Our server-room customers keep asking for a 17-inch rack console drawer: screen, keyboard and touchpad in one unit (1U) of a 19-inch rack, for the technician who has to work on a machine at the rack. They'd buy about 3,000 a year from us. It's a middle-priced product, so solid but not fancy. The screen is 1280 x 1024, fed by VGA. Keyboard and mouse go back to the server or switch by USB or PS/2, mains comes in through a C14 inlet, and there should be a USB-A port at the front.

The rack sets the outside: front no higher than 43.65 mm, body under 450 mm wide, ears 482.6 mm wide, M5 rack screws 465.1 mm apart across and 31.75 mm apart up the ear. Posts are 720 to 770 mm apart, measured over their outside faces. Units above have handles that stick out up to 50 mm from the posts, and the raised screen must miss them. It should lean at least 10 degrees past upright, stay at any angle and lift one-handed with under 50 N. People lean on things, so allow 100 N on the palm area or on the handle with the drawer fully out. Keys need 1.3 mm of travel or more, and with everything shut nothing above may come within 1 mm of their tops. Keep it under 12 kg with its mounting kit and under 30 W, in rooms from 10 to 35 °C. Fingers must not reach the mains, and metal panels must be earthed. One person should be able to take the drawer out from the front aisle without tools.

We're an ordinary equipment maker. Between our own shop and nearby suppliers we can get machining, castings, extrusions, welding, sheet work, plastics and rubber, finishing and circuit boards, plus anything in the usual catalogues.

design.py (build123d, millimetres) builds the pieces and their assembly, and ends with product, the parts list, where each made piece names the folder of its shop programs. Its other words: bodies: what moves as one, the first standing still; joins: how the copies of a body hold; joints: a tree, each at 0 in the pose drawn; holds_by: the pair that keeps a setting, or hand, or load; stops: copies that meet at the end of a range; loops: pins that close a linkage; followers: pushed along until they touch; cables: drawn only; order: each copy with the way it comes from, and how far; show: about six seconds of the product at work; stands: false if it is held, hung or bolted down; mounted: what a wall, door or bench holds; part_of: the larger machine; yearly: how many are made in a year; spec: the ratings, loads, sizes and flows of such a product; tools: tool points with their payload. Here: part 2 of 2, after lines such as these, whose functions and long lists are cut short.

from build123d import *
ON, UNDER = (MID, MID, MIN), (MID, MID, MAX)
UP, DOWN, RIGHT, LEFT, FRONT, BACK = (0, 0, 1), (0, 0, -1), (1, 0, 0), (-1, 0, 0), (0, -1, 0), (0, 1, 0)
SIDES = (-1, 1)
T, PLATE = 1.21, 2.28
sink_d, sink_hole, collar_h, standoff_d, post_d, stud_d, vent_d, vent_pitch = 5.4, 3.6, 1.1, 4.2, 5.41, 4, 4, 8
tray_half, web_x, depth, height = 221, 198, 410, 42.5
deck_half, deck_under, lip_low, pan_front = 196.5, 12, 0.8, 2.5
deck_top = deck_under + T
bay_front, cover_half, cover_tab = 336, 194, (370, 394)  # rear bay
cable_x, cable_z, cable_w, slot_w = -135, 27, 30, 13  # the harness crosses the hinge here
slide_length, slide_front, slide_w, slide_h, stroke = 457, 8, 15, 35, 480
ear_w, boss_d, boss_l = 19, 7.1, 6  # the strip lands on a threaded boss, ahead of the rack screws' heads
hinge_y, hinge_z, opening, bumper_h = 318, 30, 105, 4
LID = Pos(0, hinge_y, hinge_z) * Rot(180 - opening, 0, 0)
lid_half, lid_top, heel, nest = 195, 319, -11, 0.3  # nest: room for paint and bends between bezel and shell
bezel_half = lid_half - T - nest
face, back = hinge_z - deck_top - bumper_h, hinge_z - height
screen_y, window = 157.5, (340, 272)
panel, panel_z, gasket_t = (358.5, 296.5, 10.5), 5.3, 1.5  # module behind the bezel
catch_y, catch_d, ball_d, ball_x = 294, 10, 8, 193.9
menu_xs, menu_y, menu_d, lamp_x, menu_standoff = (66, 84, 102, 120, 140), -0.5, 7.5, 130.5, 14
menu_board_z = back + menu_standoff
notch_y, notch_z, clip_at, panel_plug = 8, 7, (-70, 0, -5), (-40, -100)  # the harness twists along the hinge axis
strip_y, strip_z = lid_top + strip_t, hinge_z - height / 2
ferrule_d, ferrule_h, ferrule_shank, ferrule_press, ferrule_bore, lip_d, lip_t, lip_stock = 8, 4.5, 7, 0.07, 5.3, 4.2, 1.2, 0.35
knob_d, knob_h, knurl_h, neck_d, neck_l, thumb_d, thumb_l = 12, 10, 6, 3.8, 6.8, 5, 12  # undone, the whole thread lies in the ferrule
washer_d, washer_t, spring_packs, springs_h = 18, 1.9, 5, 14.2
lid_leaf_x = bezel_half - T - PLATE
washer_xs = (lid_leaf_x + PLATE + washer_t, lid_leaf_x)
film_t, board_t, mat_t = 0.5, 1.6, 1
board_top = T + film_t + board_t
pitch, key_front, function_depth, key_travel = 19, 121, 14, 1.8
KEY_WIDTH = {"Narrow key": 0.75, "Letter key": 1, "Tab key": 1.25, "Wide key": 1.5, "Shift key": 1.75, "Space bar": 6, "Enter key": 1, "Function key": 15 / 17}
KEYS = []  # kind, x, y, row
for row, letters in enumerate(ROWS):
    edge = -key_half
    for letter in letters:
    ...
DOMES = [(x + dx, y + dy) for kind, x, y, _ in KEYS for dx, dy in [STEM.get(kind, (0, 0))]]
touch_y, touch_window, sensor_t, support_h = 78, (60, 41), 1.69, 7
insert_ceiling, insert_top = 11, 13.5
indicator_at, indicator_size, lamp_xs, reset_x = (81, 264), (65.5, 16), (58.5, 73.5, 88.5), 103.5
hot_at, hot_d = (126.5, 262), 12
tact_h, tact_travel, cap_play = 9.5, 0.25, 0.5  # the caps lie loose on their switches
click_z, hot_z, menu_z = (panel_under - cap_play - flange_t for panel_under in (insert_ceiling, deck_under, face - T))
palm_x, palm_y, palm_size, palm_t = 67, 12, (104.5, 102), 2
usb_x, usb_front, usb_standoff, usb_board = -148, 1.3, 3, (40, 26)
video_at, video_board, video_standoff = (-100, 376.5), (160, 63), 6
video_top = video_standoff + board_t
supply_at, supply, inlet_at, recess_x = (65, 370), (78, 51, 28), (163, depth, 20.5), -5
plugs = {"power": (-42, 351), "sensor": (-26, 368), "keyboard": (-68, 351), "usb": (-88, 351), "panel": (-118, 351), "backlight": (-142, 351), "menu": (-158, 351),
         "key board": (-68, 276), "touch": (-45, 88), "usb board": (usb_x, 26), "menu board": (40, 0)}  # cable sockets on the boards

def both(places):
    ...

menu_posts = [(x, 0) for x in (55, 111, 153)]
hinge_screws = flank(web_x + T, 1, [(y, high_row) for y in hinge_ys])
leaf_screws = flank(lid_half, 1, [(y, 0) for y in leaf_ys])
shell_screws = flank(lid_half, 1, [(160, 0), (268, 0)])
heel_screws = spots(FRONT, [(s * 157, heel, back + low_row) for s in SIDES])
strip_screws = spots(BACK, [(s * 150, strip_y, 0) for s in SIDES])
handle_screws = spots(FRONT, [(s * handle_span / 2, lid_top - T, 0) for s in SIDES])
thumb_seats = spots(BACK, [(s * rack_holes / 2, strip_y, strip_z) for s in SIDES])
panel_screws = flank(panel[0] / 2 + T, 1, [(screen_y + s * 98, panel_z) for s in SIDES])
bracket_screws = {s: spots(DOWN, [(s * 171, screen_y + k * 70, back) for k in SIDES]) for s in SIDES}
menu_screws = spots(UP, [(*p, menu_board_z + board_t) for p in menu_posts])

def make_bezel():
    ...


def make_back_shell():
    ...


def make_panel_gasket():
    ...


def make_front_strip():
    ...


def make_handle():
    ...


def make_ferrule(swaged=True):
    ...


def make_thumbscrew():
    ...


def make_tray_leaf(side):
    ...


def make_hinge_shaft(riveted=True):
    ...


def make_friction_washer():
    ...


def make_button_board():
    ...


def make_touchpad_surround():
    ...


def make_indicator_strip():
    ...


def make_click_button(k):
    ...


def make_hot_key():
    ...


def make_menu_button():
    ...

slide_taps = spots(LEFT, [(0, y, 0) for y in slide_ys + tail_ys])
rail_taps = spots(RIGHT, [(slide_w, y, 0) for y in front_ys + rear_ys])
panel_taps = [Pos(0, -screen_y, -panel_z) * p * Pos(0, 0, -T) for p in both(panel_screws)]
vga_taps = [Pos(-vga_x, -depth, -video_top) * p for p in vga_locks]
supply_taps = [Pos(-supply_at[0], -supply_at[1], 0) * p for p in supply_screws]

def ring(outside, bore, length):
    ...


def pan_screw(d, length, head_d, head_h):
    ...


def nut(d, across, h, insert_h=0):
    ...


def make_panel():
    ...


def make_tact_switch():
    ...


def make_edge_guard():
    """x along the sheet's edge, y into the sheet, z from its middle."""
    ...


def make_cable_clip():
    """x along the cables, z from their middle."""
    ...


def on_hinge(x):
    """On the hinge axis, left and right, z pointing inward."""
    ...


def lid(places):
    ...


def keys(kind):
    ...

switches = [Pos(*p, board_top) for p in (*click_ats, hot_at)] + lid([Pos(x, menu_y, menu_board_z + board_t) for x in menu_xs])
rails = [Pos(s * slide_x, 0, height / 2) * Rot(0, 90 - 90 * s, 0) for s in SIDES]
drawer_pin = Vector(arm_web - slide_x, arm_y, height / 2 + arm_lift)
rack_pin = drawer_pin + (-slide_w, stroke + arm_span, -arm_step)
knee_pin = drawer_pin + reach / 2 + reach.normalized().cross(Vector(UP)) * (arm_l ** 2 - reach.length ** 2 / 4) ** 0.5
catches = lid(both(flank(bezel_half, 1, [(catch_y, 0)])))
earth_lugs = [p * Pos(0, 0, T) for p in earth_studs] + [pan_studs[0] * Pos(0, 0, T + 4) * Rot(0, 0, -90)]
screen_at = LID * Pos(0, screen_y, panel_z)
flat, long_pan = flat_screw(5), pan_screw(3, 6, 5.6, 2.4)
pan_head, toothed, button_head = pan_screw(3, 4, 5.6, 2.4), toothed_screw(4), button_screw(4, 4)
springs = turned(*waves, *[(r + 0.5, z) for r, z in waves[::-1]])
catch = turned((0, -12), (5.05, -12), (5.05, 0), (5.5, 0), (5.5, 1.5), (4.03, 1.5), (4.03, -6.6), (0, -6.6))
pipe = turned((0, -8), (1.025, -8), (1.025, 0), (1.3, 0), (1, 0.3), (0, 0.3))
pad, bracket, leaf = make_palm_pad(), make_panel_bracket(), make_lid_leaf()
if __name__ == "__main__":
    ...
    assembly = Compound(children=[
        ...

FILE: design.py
        *keys("Letter key"),  # Letter key
        *keys("Narrow key"),  # Narrow key
        *keys("Tab key"),  # Tab key
        *keys("Wide key"),  # Wide key
        *keys("Shift key"),  # Shift key
        *keys("Space bar"),  # Space bar
        *keys("Enter key"),  # Enter key
        *keys("Function key"),  # Function key
        Pos(0, 0, board_top) * make_touchpad_surround(),  # Touchpad surround-1
        Pos(0, touch_y, deck_under) * Box(touch_window[0] + 4, touch_window[1] + 4, sensor_t, align=UNDER),  # Touch sensor-1

        *[Pos(0, touch_y, board_top) * p * Rot(180, 0, 0) * Cone(4.2, 5, support_h, align=UNDER) for p in GridLocations(40, 24, 2, 2)],  # Sensor support
        Pos(0, 0, click_z) * make_click_button(0),  # Left button-1
        Pos(0, 0, click_z) * make_click_button(1),  # Middle button-1
        Pos(0, 0, click_z) * make_click_button(2),  # Right button-1
        Pos(0, 0, board_top) * make_indicator_strip(),  # Indicator strip-1
        Pos(*hot_at, hot_z) * make_hot_key(),  # Hot key-1
        *[p * make_tact_switch() for p in switches],  # Switch
        *[p * Pos(0, 0, 2) * Cylinder(1.75, tact_h - 2, align=ON) for p in switches],  # Switch plunger
        *[Pos(x, indicator_at[1], insert_top) * pipe for x in lamp_xs],  # Light pipe
        LID * Pos(lamp_x, menu_y, face) * pipe,  # Light pipe-4
        Pos(-web_x, hinge_y, hinge_z) * make_tray_leaf(-1),  # Left tray leaf-1
        Pos(web_x, hinge_y, hinge_z) * make_tray_leaf(1),  # Right tray leaf-1
        *[p * make_hinge_shaft() for p in on_hinge(web_x)],  # Hinge shaft
        *[p * make_friction_washer() for x in washer_xs for p in on_hinge(x)],  # Friction washer
        *[p * springs for p in on_hinge(lid_leaf_x - washer_t)],  # Disc springs
        *[p * nut(8, 13, 6.8, 2.4) for p in on_hinge(lid_leaf_x - washer_t - springs_h)],  # Hinge nut
        *[p * button_head for p in both(hinge_screws)],  # Hinge screw
        *[LID * Pos(x, 0, 0) * leaf for x in (-lid_leaf_x - PLATE, lid_leaf_x)],  # Lid leaf
        LID * make_bezel(),  # Bezel-1
        LID * make_back_shell(),  # Back shell-1
        LID * make_front_strip(),  # Front strip-1
        LID * Pos(0, strip_y, 0) * Rot(-90, 0, 0) * make_handle(),  # Handle-1
        *[p * make_ferrule() for p in lid(thumb_seats)],  # Ferrule
        *[p * Pos(0, 0, ferrule_h) * make_thumbscrew() for p in lid(thumb_seats)],  # Thumbscrew
        screen_at * make_panel(),  # LCD panel-1
        LID * Pos(0, screen_y, face - T - gasket_t) * make_panel_gasket(),  # Panel gasket-1
        *[LID * p * bracket for p in (Pos(0, 2 * screen_y) * Rot(0, 0, 180), Pos())],  # Panel bracket
        LID * Pos(0, 0, menu_board_z) * make_button_board(),  # Button board-1
        *[LID * Pos(x, menu_y, menu_z) * make_menu_button() for x in menu_xs],  # Menu button
        *[LID * Pos(*p, back) * ring(standoff_d, 3, menu_standoff) for p in menu_posts],  # Menu standoff
        *[p * catch for p in catches],  # Catch
        *[p * Pos(0, 0, ball_x - bezel_half) * Sphere(ball_d / 2) for p in catches],  # Catch ball
        *[LID * Pos(s * 185, 310, face) * Rot(180, 0, 0) * Cone(5.05, 6, bumper_h, align=UNDER) for s in SIDES],  # Bumper
        LID * Pos(0, heel, 0) * Rot(90, 0, 0) * Cylinder(3, 2, align=ON),  # Magnet-1
        *[p * make_edge_guard() for p in lid([Pos(cable_x, heel + T / 2, notch_z) * Rot(90, 0, 0), Pos(cable_x, notch_y, back + T / 2)])],  # Edge guard
        LID * Pos(clip_at) * make_cable_clip(),  # Cable clip-1
        *[p * long_pan for p in lid(menu_screws)],  # Menu screw
        *[p * pan_head for p in lid(both(panel_screws))],  # Panel screw
        *[p * flat for p in lid(both(bracket_screws))],  # Bracket screw
        *[p * flat for p in lid(leaf_screws[-1] + shell_screws[-1] + leaf_screws[1] + shell_screws[1])],  # Shell screw
        *[p * pan_head for p in lid(heel_screws)],  # Heel screw
        *[p * flat for p in lid(strip_screws)],  # Strip screw
        *[p * pan_screw(4, 10, 8, 3.1) for p in lid(handle_screws)],  # Handle screw
    ])


def each(name, last, first=1, step=1):
    return [f"{name}-{k}" for k in range(first, last + 1, step)]


def made(material, finish, *names, **more):
    return {name: {"folder": name.lower().replace(" ", "_"), "material": material, "finish": finish, **more} for name in names}


def bought(what, *names, **more):
    return {name: {"bought": what, **more} for name in names}


def countersunk(length, *names):
    thread = {"male": True, "d": 3, "pitch": 0.5, "from": (0, 0, -0.9), "to": (0, 0, -length)}
    return bought(f"undercut countersunk screw M3x{length}, cross recess", *names, material="steel", finish="blackened steel", threads=[thread])


def tapped(places, start, end, d=3, lead=0.5):
    """The tapped holes of a bought unit, so far under the heads of its screws."""
    return [{"male": False, "d": d, "pitch": lead, "from": tuple((p * Pos(0, 0, -start)).position), "to": tuple((p * Pos(0, 0, -end)).position)} for p in places]


def put(copies, way=UP, travel=60):
    return {"put": [copies] if isinstance(copies, str) else copies, "from": way, "travel": travel}


def sideways(copies, way=1, travel=20):
    """The first half of the copies from the left, the second from the right; way -1 from the inside."""
    half = len(copies) // 2
    return [put(copies[:half], (-way, 0, 0), travel), put(copies[half:], (way, 0, 0), travel)]


def group(name, *steps):
    return {"group": name, "steps": list(steps)}


def at(x, y, z):
    """A point of the lid."""
    return tuple((LID * Pos(x, y, z)).position)


def cable(d, colour, *through):
    """Points that name no body lie on the drawer."""
    return {"d": d, "finish": f"{colour} plastic", "through": [p if len(p) == 3 else ("drawer", *p) for p in through]}

def socket(name, dx=0, high=4):
    """Down into a cable socket of the video board."""
    return (plugs[name][0] + dx, plugs[name][1], video_top + high), DOWN


def from_deck(name, dx=0):
    x = plugs[name][0] + dx
    return ((x, bay_front + 2, 9.8), BACK), ((x, bay_front + 10, 18), BACK), socket(name, dx)


def terminal(k):
    """Into the supply's terminals: 0 to 4 are live, neutral, earth, minus and plus."""
    return (supply_at[0] + supply[0] / 2 + 14, supply_at[1] + (2 - k) * 7.62, 13), LEFT


def inlet_tab(dx, dz):
    return (inlet_at[0] + dx, depth - 25, inlet_at[2] + dz), FRONT


def lid_cable(d, colour, on_drawer, offset, *on_lid):
    """Through the grommet, then along the hinge axis to the clip; offset: its place in the bundle."""
    (a, b), (x, y, z) = offset, clip_at
    axis = [(at(along, y + a, z + b), RIGHT) for along in (cable_x + 14, x)]
    return cable(d, colour, *on_drawer, ((cable_x + a, bay_front, cable_z + b), FRONT), *[("lid", *p) for p in (*axis, *on_lid)])


def slide(name, on, place, axis, travel, **more):
    return {"name": name, "type": "slide", "on": on, "moves": name, "at": tuple(place), "axis": axis, "range": sorted([0, travel]), **more}


def earthed(k, way):
    return [put(f"Earth lug-{k}", way), put(f"Earth nut-{k}", way)]


def hinge_steps(k, leaf, inward):
    stack = [f"Friction washer-{k}", f"Lid leaf-{k}", f"Friction washer-{k + 2}", f"Disc springs-{k}", f"Hinge nut-{k}"]
    return group(f"hinge {k}", put(leaf), *[put(c, inward, 30) for c in (f"Hinge shaft-{k}", *stack)])


OUT, ALONG = tuple(Plane(LID).z_dir), tuple(Plane(LID).y_dir)  # out of the screen, and up it
IN, BELOW = tuple(-Vector(OUT)), tuple(-Vector(ALONG))
PAINT, BLACK, SILVER = "#444446 paint", "#343436 plastic", "#c4c4c6 paint"
SLIDES = "three-member ball slide 457 x 35 x 15, stroke 480, 45 kg a pair, with end stops and lock-out leaf"
key_copies = [f"{kind}-{sum(k[0] == kind for k in KEYS[:n + 1])}" for n, (kind, *_) in enumerate(KEYS)]
pills = each("Contact pill", len(DOMES))
slide_ats = [(p * Pos(0, slide_front + slide_length / 2)).position for p in rails]

earth_at, lid_bond_at, panel_bond_at, cover_bond_at, deck_bond_at, bond_at = (tuple((p * Pos(11, 0, 0.8)).position) for p in earth_lugs)
buttons = ["Left button-1", "Middle button-1", "Right button-1", "Hot key-1", *each("Menu button", 5)]
lid_copies = ["Bezel-1", "Back shell-1", "Front strip-1", "Handle-1", "LCD panel-1", "Panel gasket-1", "Button board-1", "Light pipe-4", "Magnet-1", "Cable clip-1",
              "Earth stud-2", "Earth lug-2", "Earth nut-2", *each("Switch", 9, 5),
              *each("Menu standoff", 3), *each("Menu screw", 3), *each("Panel screw", 4), *each("Bracket screw", 4), *each("Shell screw", 8),
              *[c for name in ("Lid leaf", "Ferrule", "Panel bracket", "Catch", "Bumper", "Heel screw", "Strip screw", "Handle screw", "Edge guard") for c in each(name, 2)]]
tray_copies = [*[f"{name}-1" for name in ("Base pan", "Left wall", "Right wall", "Left cap", "Right cap", "Deck", "Rear cover", "Power supply", "Mains inlet", "Grommet",
                                          "Video board", "USB board", "USB socket", "VGA socket", "Stow sensor", "Sensor nut", "Insulator", "Keyboard board", "Dome mat", "Key frame", "Touchpad surround", "Touch sensor",
                                          "Indicator strip", "Left tray leaf", "Right tray leaf", "Space stabiliser", "Enter stabiliser", "Cord retainer", "Retainer screw", "Arm anchor", "Arm pin", "Arm clip")],
               *[c for name in ("Palm pad", "Inner slide", "USB standoff", "Tab screw", "Supply screw", "USB screw", "Screw lock", "Hand screw",
                                "PS2 socket", "USB B socket", "Hinge shaft", "Disc springs", "Hinge nut") for c in each(name, 2)],
               *[f"Earth {name}-{k}" for name in ("stud", "lug", "nut") for k in (1, 3, 4, 5)], "Earth lug-6", "Earth nut-6", *pills, *each("Sensor support", 4),
               *each("Deck standoff", 8), *each("Video standoff", 4), *each("Deck screw", 8), *each("Wall screw", 10), *each("Cap screw", 4), *each("Slide screw", 8), *each("Cover screw", 3),
               *each("Video screw", 4), *each("Switch", 4), *each("Light pipe", 3), *each("Friction washer", 4), *each("Hinge screw", 6)]
brackets = each("Front bracket", 2) + each("Rear bracket", 2)
sliders = {"Space bar-1": each("Space slider", 2), "Enter key-1": each("Enter slider", 2)}
slides = ["drawer", *each("Middle slide", 2)]

product = {
    "name": "1U rack console drawer, 17-inch",
    "yearly": 3000,
    "part_of": "19-inch rack",
    "stands": False,
    "mounted": brackets,
    "pieces": {
        **made("steel DC01", PAINT, "Base pan", "Left wall", "Right wall", "Left cap", "Right cap", "Deck", "Rear cover", "Bezel", "Front strip"),
        **made("aluminium 5052-H32", PAINT, "Back shell"),
        **made("galvanised steel DX51D", "zinc steel", "Panel bracket", "Front bracket", "Rear bracket", "Arm link", "Arm anchor"),
        **made("stainless steel 304", "chrome", "Handle"),  # polished, not plated
        **made("steel C45", "nickel", "Left tray leaf", "Right tray leaf"),
        **made("case-hardening steel 16MnCr5", "nickel", "Lid leaf"),
        **made("steel C45", "nickel", "Hinge shaft", set=True),
        **made("free-cutting steel 11SMnPb30", "nickel", "Thumbscrew"),
        **made("stainless steel 304", "stainless steel", "Ferrule", set=True),
        **made("phosphor bronze", "bronze", "Friction washer"),
        **made("ABS", BLACK, "Key frame", "Hot key", *KEY_WIDTH),
        **made("ABS", "#707072 plastic", "Menu button", "Indicator strip"),
        **made("ABS", SILVER, "Touchpad surround", "Left button", "Middle button", "Right button"),
        **made("silicone", "grey rubber", "Dome mat"),
        **made("rubber EPDM", "#3c3c3d rubber", "Palm pad"),
        **made("foam", "black foam", "Panel gasket"),
        **made("PC V0", "black plastic", "Insulator"),
        **made("FR4", "green", "Keyboard board", "Video board", "USB board", "Button board"),
        **countersunk(4, "Supply screw"),
        **countersunk(5, "Deck screw", "Cap screw", "Slide screw", "Cover screw", "Bracket screw", "Shell screw", "Strip screw"),
        **bought("pan head screw M3x4 with captive toothed washer, cross recess", "Wall screw", "Tab screw", material="steel", finish="zinc steel",
                 threads=[{"male": True, "d": 3, "pitch": 0.5, "from": (0, 0, 0), "to": (0, 0, -4)}]),
        **bought("ISO7045 M3x4", "Anchor screw", "USB screw", "Panel screw", "Heel screw", finish="blackened steel"),
        **bought("ISO7045 M3x6", "Video screw", "Menu screw", "Retainer screw"),
        **bought("knurled thumbscrew M3x4, neck 6 x 14, head 10 x 12", "Hand screw", material="steel", finish="zinc steel",
                 threads=[{"male": True, "d": 3, "pitch": 0.5, "from": (0, 0, 0), "to": (0, 0, -4)}]),
        **bought("ISO7045 M4x10", "Handle screw"),  # the screws of handle, hinges, shell and slides carry a locking patch
        **bought("ISO7380 M4x4", "Hinge screw"),
        **bought("ISO7380 M4x5", "Rail screw"),
        **bought("ISO7380 M5x12", "Rack screw", hosted=True),
        **bought("clevis pin 5 x 30 with groove", "Arm pin", material="steel", finish="zinc steel"),
        **bought("DIN6799 4", "Arm clip"),
        **bought(f"STANDOFF M5x{boss_l}", "Rail standoff"),
        **bought("D-sub screw lock 4-40", "Screw lock", material="brass", finish="nickel", threads=[{"male": True, "d": 2.85, "pitch": 0.635, "from": (0, 0, 0), "to": (0, 0, -5)}]),
        **bought("ISO7040 M8", "Hinge nut"),
        **bought("ISO4032 M4", "Earth nut"),
        **bought("STUD M4x10", "Earth stud"),
        **bought(f"self-clinching standoff M3x{deck_under}, wide barrel for a hole of {post_d}", "Deck standoff", material="steel", finish="zinc steel", threads=tapped([Pos(0, 0, deck_under)], 0, deck_under)),
        **bought(f"STANDOFF M3x{usb_standoff}", "USB standoff"),
        **bought(f"STANDOFF M3x{video_standoff}", "Video standoff"),
        **bought(f"STANDOFF M3x{menu_standoff}", "Menu standoff"),
        **bought(f"FOOT 12x{bumper_h}", "Bumper", finish="#444446 rubber"),
        **bought(f"FOOT 10x{support_h}", "Sensor support", finish="black rubber"),
        **bought("MAGNET 6x2", "Magnet", finish="black paint"),
        **bought("disc springs DIN 2093 A16, five packs of three, free 15.25, 2450 N at 14.2", "Disc springs", material="spring steel", finish="blackened steel"),
        **bought(SLIDES, "Inner slide", material="steel", finish="zinc steel", threads=tapped(slide_taps, 0, 3.5)),
        **bought(SLIDES, "Middle slide", material="steel", finish="zinc steel"),
        **bought(SLIDES, "Outer slide", material="steel", finish="zinc steel", threads=tapped(rail_taps, 0, 3, 4, 0.7)),
        **bought("conductive carbon pill 3.5 x 0.5, under 100 ohm", "Contact pill", material="silicone", finish="black rubber"),
        **bought("low-profile key stabiliser 6u, board mount, with its wire", "Space stabiliser", "Space slider", material="acetal (POM)", finish="black plastic"),
        **bought("low-profile key stabiliser 2u, board mount, with its wire", "Enter stabiliser", "Enter slider", material="acetal (POM)", finish="black plastic"),
        **bought("screw-on mains cord retainer with a releasable ring", "Cord retainer", material="PA6 V0", finish="black plastic"),
        **bought("press-in spring ball plunger 10 x 13.5, 4 N", "Catch", "Catch ball", material="stainless steel", finish="stainless steel"),
        **bought("tact switch 6 x 6 x 9.5, 1.6 N", "Switch", "Switch plunger", material="PA6", finish="black plastic"),
        **bought("press-in light pipe 2 x 8 with crush ribs", "Light pipe", material="PC", finish="clear"),
        **bought("17-inch TFT LCD module 1280 x 1024 with LED backlight and driver, 12 V 16 W", "LCD panel", material="glass", finish="#58585a plastic", grams=1400, threads=tapped(panel_taps, 0, 5)),
        **bought("enclosed power supply 100-240 V to 12 V 25 W, 78 x 51 x 28, covered terminals", "Power supply", material="aluminium", finish="aluminium", grams=200, threads=tapped(supply_taps, 0, 3.5)),
        **bought("snap-in IEC 60320 C14 inlet with fuse T1A 250 V", "Mains inlet", material="PA6-GF30 V0", finish="black plastic"),
        **bought("toothed ring terminal M4 for the earth wires", "Earth lug", material="brass", finish="tin"),
        **bought("USB-A socket, right angle", "USB socket", material="brass", finish="stainless steel", grams=2),
        **bought("USB-B socket, right angle", "USB B socket", material="brass", finish="stainless steel", grams=4),
        **bought("mini-DIN 6 socket, right angle", "PS2 socket", material="PBT-GF30", finish="black plastic"),
        **bought("DE-15 socket, right angle, with 4-40 nuts", "VGA socket", material="steel", finish="tin", grams=9, threads=tapped(vga_taps, 0, 5, 2.85, 0.635)),
        **bought("self-adhesive open grommet for a slot of 13", "Grommet", material="rubber", finish="black rubber"),
        **bought("self-adhesive edge guard strip for 1.2 sheet", "Edge guard", material="PA6", finish="black plastic"),
        **bought("self-adhesive cable clip 8.5", "Cable clip", material="PA6", finish="black plastic"),
        **bought("capacitive touchpad module 64 x 45, 5 V", "Touch sensor", material="FR4", finish="#a8a8ac plastic"),
        **bought("Hall switch 3.3 V, 5 mT, in a flanged barrel M6 x 19", "Stow sensor", material="brass", finish="nickel", threads=[{"male": True, "d": 6, "pitch": 1, "from": [0, 0, 0], "to": [0, 0, -19]}]),
        **bought("ISO4032 M6", "Sensor nut"),
    },
    "bodies": {
        "rack": [*brackets, *each("Outer slide", 2)], "drawer": tray_copies, "lid": lid_copies, "front link": ["Arm link-1"], "rear link": ["Arm link-2", "Arm pin-2", "Arm clip-2"],
        **{c: [c, *sliders.get(c, [])] for c in key_copies + each("Middle slide", 2) + each("Catch ball", 2) + each("Thumbscrew", 2)},
        **{c: [c, plunger] for c, plunger in zip(buttons, each("Switch plunger", 9))},  # a cap only lies on its plunger
    },
    "joins": [
        *[[c, "Base pan-1", "press"] for c in ("Earth stud-1", "Earth stud-3", *each("Deck standoff", 8), *each("USB standoff", 2), *each("Video standoff", 4))],
        ["Earth stud-4", "Rear cover-1", "press"], ["Earth stud-5", "Deck-1", "press"],
        *[[f"Rail standoff-{k}", f"Front bracket-{k}", "press"] for k in (1, 2)],
        *[[c, "Dome mat-1", "overmould"] for c in pills],
        *[[c, "Keyboard board-1", "press"] for c in ("Space stabiliser-1", "Enter stabiliser-1")],
        *[[c, key, "press"] for key, pair in sliders.items() for c in pair],
        *[[c, "Keyboard board-1", "glue"] for c in each("Sensor support", 4)],
        *[[c, "Bezel-1", "press"] for c in ("Light pipe-4", *each("Catch", 2))],
        *[[c, "Back shell-1", "press"] for c in ("Earth stud-2", *each("Menu standoff", 3))],
        *[[c, "Indicator strip-1", "press"] for c in each("Light pipe", 3)],
        *[[c, "Front strip-1", "press"] for c in each("Ferrule", 2)],
        ["Mains inlet-1", "Base pan-1", "snap"],
        ["Hinge shaft-1", "Left tray leaf-1", "stake"], ["Hinge shaft-2", "Right tray leaf-1", "stake"],
        *[[c, "Deck-1", "glue"] for c in each("Palm pad", 2)],
        *[[c, "Bezel-1", "glue"] for c in ("Panel gasket-1", "Magnet-1", "Edge guard-1", *each("Bumper", 2))],
        *[[c, "Back shell-1", "glue"] for c in ("Edge guard-2", "Cable clip-1")],
        ["Insulator-1", "Base pan-1", "glue"], ["Grommet-1", "Rear cover-1", "glue"], ["Touch sensor-1", "Touchpad surround-1", "glue"],
        *[[c, "Keyboard board-1", "solder"] for c in each("Switch", 4)],
        *[[c, "Button board-1", "solder"] for c in each("Switch", 9, 5)],
        *[[c, "Video board-1", "solder"] for c in ("VGA socket-1", *each("PS2 socket", 2), *each("USB B socket", 2))],
        ["USB socket-1", "USB board-1", "solder"],
    ],
    "joints": [
        slide("Middle slide-2", "rack", slide_ats[1], FRONT, -stroke / 2, after={"lid": opening}),
        slide("drawer", "Middle slide-2", slide_ats[1], FRONT, -stroke / 2, after={"lid": opening}),  # it rides on both middle members
        slide("Middle slide-1", "rack", slide_ats[0], FRONT, -stroke / 2),
        {"name": "rear link", "type": "hinge", "on": "rack", "moves": "rear link", "at": tuple(rack_pin), "axis": UP},
        {"name": "front link", "type": "hinge", "on": "rear link", "moves": "front link", "at": tuple(knee_pin), "axis": UP},
        {"name": "lid", "type": "hinge", "on": "drawer", "moves": "lid", "at": (0, hinge_y, hinge_z), "axis": RIGHT, "range": [0, opening],
         "holds_by": ["Friction washer-4", "Lid leaf-2"]},  # two greased washers rub in each hinge: 2450 N x 0.12 x 6.5 mm x 4 is 7.6 N m, set by the nuts, for a lid of 5.4 N m; one pair is named
        *[slide(c, "lid", p.position, (-s, 0, 0), 2.6) for c, p, s in zip(each("Catch ball", 2), catches, SIDES)],
        *[{"name": c, "type": "turn-slide", "on": "lid", "moves": c, "at": tuple(p.position), "axis": ALONG, "range": [0, neck_l - lip_t], "holds_by": "hand"} for c, p in zip(each("Thumbscrew", 2), lid(thumb_seats))],  # stowed, they screw into the rail standoffs
        *[slide(c, "drawer", (x, y, deck_top), DOWN, key_travel, holds_by=["Dome mat-1", c]) for c, (_, x, y, _) in zip(key_copies, KEYS)],  # the dome is the return spring
        *[slide(c, "drawer" if k < 4 else "lid", p.position, DOWN if k < 4 else IN, tact_travel) for k, (c, p) in enumerate(zip(buttons, switches))],
    ],
    "loops": [{"between": ["front link", "drawer"], "at": tuple(drawer_pin), "axis": UP}],
    "stops": [{"joint": "lid", "at": 0, "between": ["Lid leaf-2", "Right tray leaf-1"]}, {"joint": "lid", "at": opening, "between": ["Bumper-2", "Deck-1"]}],
    "followers": [{"joint": ball, "between": [ball, cap], "toward": -1} for ball, cap in zip(each("Catch ball", 2), ("Left cap-1", "Right cap-1"))],
    "cables": [
        cable(2.4, "brown", inlet_tab(-3, 7), terminal(0)),
        cable(2.4, "blue", inlet_tab(-3, -7), terminal(1)),
        cable(2.4, "green", inlet_tab(-7, 0), (earth_at, DOWN)),
        cable(2.4, "green", (bond_at, UP), ((132, 362, 20), BACK), terminal(2)),
        cable(2.4, "green", (panel_bond_at, UP), ((184, 372, 14), BACK), ((176, 368, 26), LEFT), (cover_bond_at, UP)),
        cable(2.4, "green", (panel_bond_at, UP), ((168, 352, 8), FRONT), (deck_bond_at, FRONT)),
        *[cable(2, colour, (terminal(k)[0], RIGHT), *[((x, bay_front + 5, z), LEFT) for x in (115, -15)], ((-28, 348, z + 6), LEFT), socket("power", dx, 9))
          for colour, k, z, dx in (("black", 3, 18, 4), ("red", 4, 15, 0))],
        *[cable(1, colour, ((dx, bay_front + 19, hinge_z), BACK), ((-15, 362 + dx, 22), LEFT), socket("sensor", dx)) for colour, dx in (("red", -1.2), ("black", 0), ("white", 1.2))],
        *[cable(d, colour, ((plugs["key board"][0] + dx, plugs["key board"][1] + 2, board_top + 2), BACK), *from_deck("keyboard", dx)) for d, colour, dx in ((1.2, "red", -4), (1.2, "black", -2.5), (3, "grey", 1))],
        cable(3, "grey", ((usb_x, plugs["usb board"][1] + 2, 6.8), BACK), ((-170, 70, 6), BACK), ((-170, 270, 6), BACK), ((-120, 298, 6), RIGHT), *from_deck("usb")),
        cable(2, "grey", ((plugs["touch"][0] + 2, plugs["touch"][1], board_top + 2), RIGHT), ((-20, plugs["touch"][1], deck_under - sensor_t), UP)),
        lid_cable(4.5, "black", [(socket("panel")[0], UP)], (1.9, 0), (at(panel_plug[0], screen_y + panel_plug[1] - 15, -2.5), ALONG)),
        lid_cable(3, "black", [(socket("backlight")[0], UP)], (-1.4, 2.2), (at(panel_plug[0] - 14, 40, -4), ALONG), (at(panel_plug[0] - 4, screen_y + panel_plug[1], -1.6), RIGHT)),
        lid_cable(3, "black", [(socket("menu")[0], UP)], (-1.4, -2.2), (at(-35, 3, 3), RIGHT), (at(20, 6, 5), RIGHT), (at(plugs["menu board"][0], 2, menu_board_z + board_t + 2), BELOW)),
        lid_cable(2, "green", [(bond_at, FRONT), *[((x, bay_front + 5, 3.5), LEFT) for x in (120, -115)], ((cable_x - 3, bay_front + 7, 18), UP)], (-3.1, 0), (lid_bond_at, RIGHT)),
    ],
    "order": [
        put("Base pan-1"),
        put(["Earth stud-1", "Earth stud-3", *each("Deck standoff", 8), *each("USB standoff", 2), *each("Video standoff", 4)], DOWN, 20),
        *[group(side, put(f"{side} wall-1"), put(f"{side} cap-1", FRONT), put(each("Cap screw", 2 * k, 2 * k - 1), inward),
                put(f"Inner slide-{k}", outward), put(each("Slide screw", 4 * k, 4 * k - 3), inward)) for side, k, inward, outward in (("Left", 1, RIGHT, LEFT), ("Right", 2, LEFT, RIGHT))],
        *sideways(["@Left", "@Right"]), *sideways(each("Wall screw", 10)),
        put(["Mains inlet-1", "Cord retainer-1"], BACK), put("Retainer screw-1", BACK), *[step for k in (1, 6, 3) for step in earthed(k, UP)],
        put("Power supply-1"), put(each("Supply screw", 2), DOWN),
        group("video", put("Video board-1"), put(["VGA socket-1", *each("PS2 socket", 2), *each("USB B socket", 2)])), {"put": ["@video"], "path": [[0, 0, 0.5], [0, -19, 0], [0, 0, 60]]},
        group("usb", put("USB board-1"), put("USB socket-1")), put("@usb"), put(each("USB screw", 2) + each("Video screw", 4)), put(each("Screw lock", 2), BACK),
        put("Insulator-1"),
        group("mat", put("Dome mat-1"), put(pills, DOWN, 10)),
        group("board", put("Keyboard board-1"), put(each("Switch", 4) + each("Switch plunger", 4)), put(each("Sensor support", 4)), put("@mat"),
              *[put([f"{name} stabiliser-1", *each(f"{name} slider", 2)]) for name in ("Space", "Enter")]),
        group("keys", put("Key frame-1"), put(key_copies, DOWN, 15), put("@board", DOWN, 20)), put("@keys"),  # built face down, and turned over on its board
        group("touchpad", put("Touchpad surround-1"), put(["Touch sensor-1", *buttons[:3]], DOWN, 20)), put("@touchpad"),
        put(["Indicator strip-1", "Hot key-1"]), put(each("Light pipe", 3)),
        group("deck", put("Deck-1"), put("Earth stud-5"), *earthed(5, DOWN)), put("@deck"), put(each("Deck screw", 8)), put(each("Palm pad", 2)),
        hinge_steps(1, "Left tray leaf-1", RIGHT), hinge_steps(2, "Right tray leaf-1", LEFT),
        *[group(f"fastener {k}", put(f"Thumbscrew-{k}"), put(f"Ferrule-{k}", BELOW)) for k in (1, 2)],
        group("strip", put("Front strip-1"), put("@fastener 1", ALONG), put("@fastener 2", ALONG)),
        group("buttons", put("Button board-1"), put(each("Switch", 9, 5) + each("Switch plunger", 9, 5), OUT)),
        group("panel", put("LCD panel-1"), *sideways(each("Panel bracket", 2)), *sideways(each("Panel screw", 4))),
        group("shell", put("Back shell-1"), put(["Earth stud-2", *each("Menu standoff", 3)], IN), put("Edge guard-2", BELOW), put("Cable clip-1", OUT), *earthed(2, OUT),
              put("@buttons", OUT), put(each("Menu screw", 3), OUT), put("@panel", OUT), put(each("Bracket screw", 4), IN)),
        group("lid", put("Bezel-1"), put(["Light pipe-4", *each("Bumper", 2)], OUT), put("Edge guard-1", IN),
              *sideways(["Catch-1", "Catch ball-1", "Catch-2", "Catch ball-2"]),
              put("@strip", ALONG), put(each("Strip screw", 2), ALONG), put("Handle-1", ALONG), put(each("Handle screw", 2), BELOW, 15),
              put(["Panel gasket-1", *each("Menu button", 5)], IN),
              put("@hinge 1", IN), put("@hinge 2", IN), put("@shell", IN), *sideways(each("Shell screw", 8)), put([*each("Heel screw", 2), "Magnet-1"], BELOW)),
        put("@lid"), *sideways(each("Hinge screw", 6)),
        group("cover", put("Rear cover-1"), put("Earth stud-4"), *earthed(4, DOWN), put("Stow sensor-1", FRONT), put("Sensor nut-1", BACK, 25), put("Grommet-1", DOWN)),
        put("@cover", ALONG), put(each("Cover screw", 3), UP, 10), *sideways(each("Tab screw", 2)),  # once the lid's harness is plugged in
        *[group(f"rail {k}", put([f"Middle slide-{k}", f"Outer slide-{k}"]), group(f"ear {k}", put(f"Front bracket-{k}"), put(f"Rail standoff-{k}", BACK)),
                put([f"@ear {k}"], outward), put(f"Rear bracket-{k}", outward), put(each("Rail screw", 4 * k, 4 * k - 3), outward)) for k, outward in ((1, LEFT), (2, RIGHT))],
        put("@rail 1", BACK, stroke), put("@rail 2", BACK, stroke), put(each("Rack screw", 4), FRONT, 20), put(each("Rack screw", 8, 5), BACK, 20),
        put(each("Arm anchor", 2), RIGHT), put(each("Anchor screw", 2) + each("Hand screw", 2), RIGHT),
        *[{"put": [c], "path": [way, [0, 0, 60]]} for c, way in (("Arm link-2", [40, 0, 0]), ("Arm link-1", [40, -20, 0]))],
        put(each("Arm pin", 3)), put(each("Arm clip", 3), LEFT, 10),
    ],
    "show": [
        {"move": {"lid": opening}, "seconds": 1},
        {"move": dict.fromkeys(slides, -stroke / 2), "seconds": 1.2},
        {"move": dict.fromkeys(slides, 0), "seconds": 1.2},
        {"move": {"lid": 0}, "seconds": 1.2},
        {"move": {"Menu button-5": tact_travel}, "light": True, "seconds": 0.5},
        {"move": {"Menu button-5": 0, "Enter key-1": key_travel}, "seconds": 0.5},
        {"move": {"Enter key-1": 0, "Space bar-1": key_travel}, "seconds": 0.5},
        {"move": {"Space bar-1": 0}, "seconds": 0.5},
    ],
    "spec": {
        "mates": [["Front strip-1", "rack 19 1U"], ["Front bracket-2", "rack 19 rail"], ["Mains inlet-1", "C14"]],  # the strip meets the rack only with the lid shut
        "swap": {"pull": FRONT, "grip": "Handle-1", "release": "Thumbscrew-2", "tools": False, "undo": each("Thumbscrew", 2)},  # the cable arm's hand screws, the rear plugs and the slides' lock leaves are freed by hand too
        "volts": 230, "watts": 25, "ip": 20, "grams": 10800,  # IP20 is the mains bay; the hinge notches are open, with 12 V at most behind them
        "loads": [{"on": "Deck-1", "newtons": 100, "way": DOWN, "at": (palm_x + 50, 60, deck_top)}, {"on": "Handle-1", "newtons": 100, "way": ALONG}],
    },
}
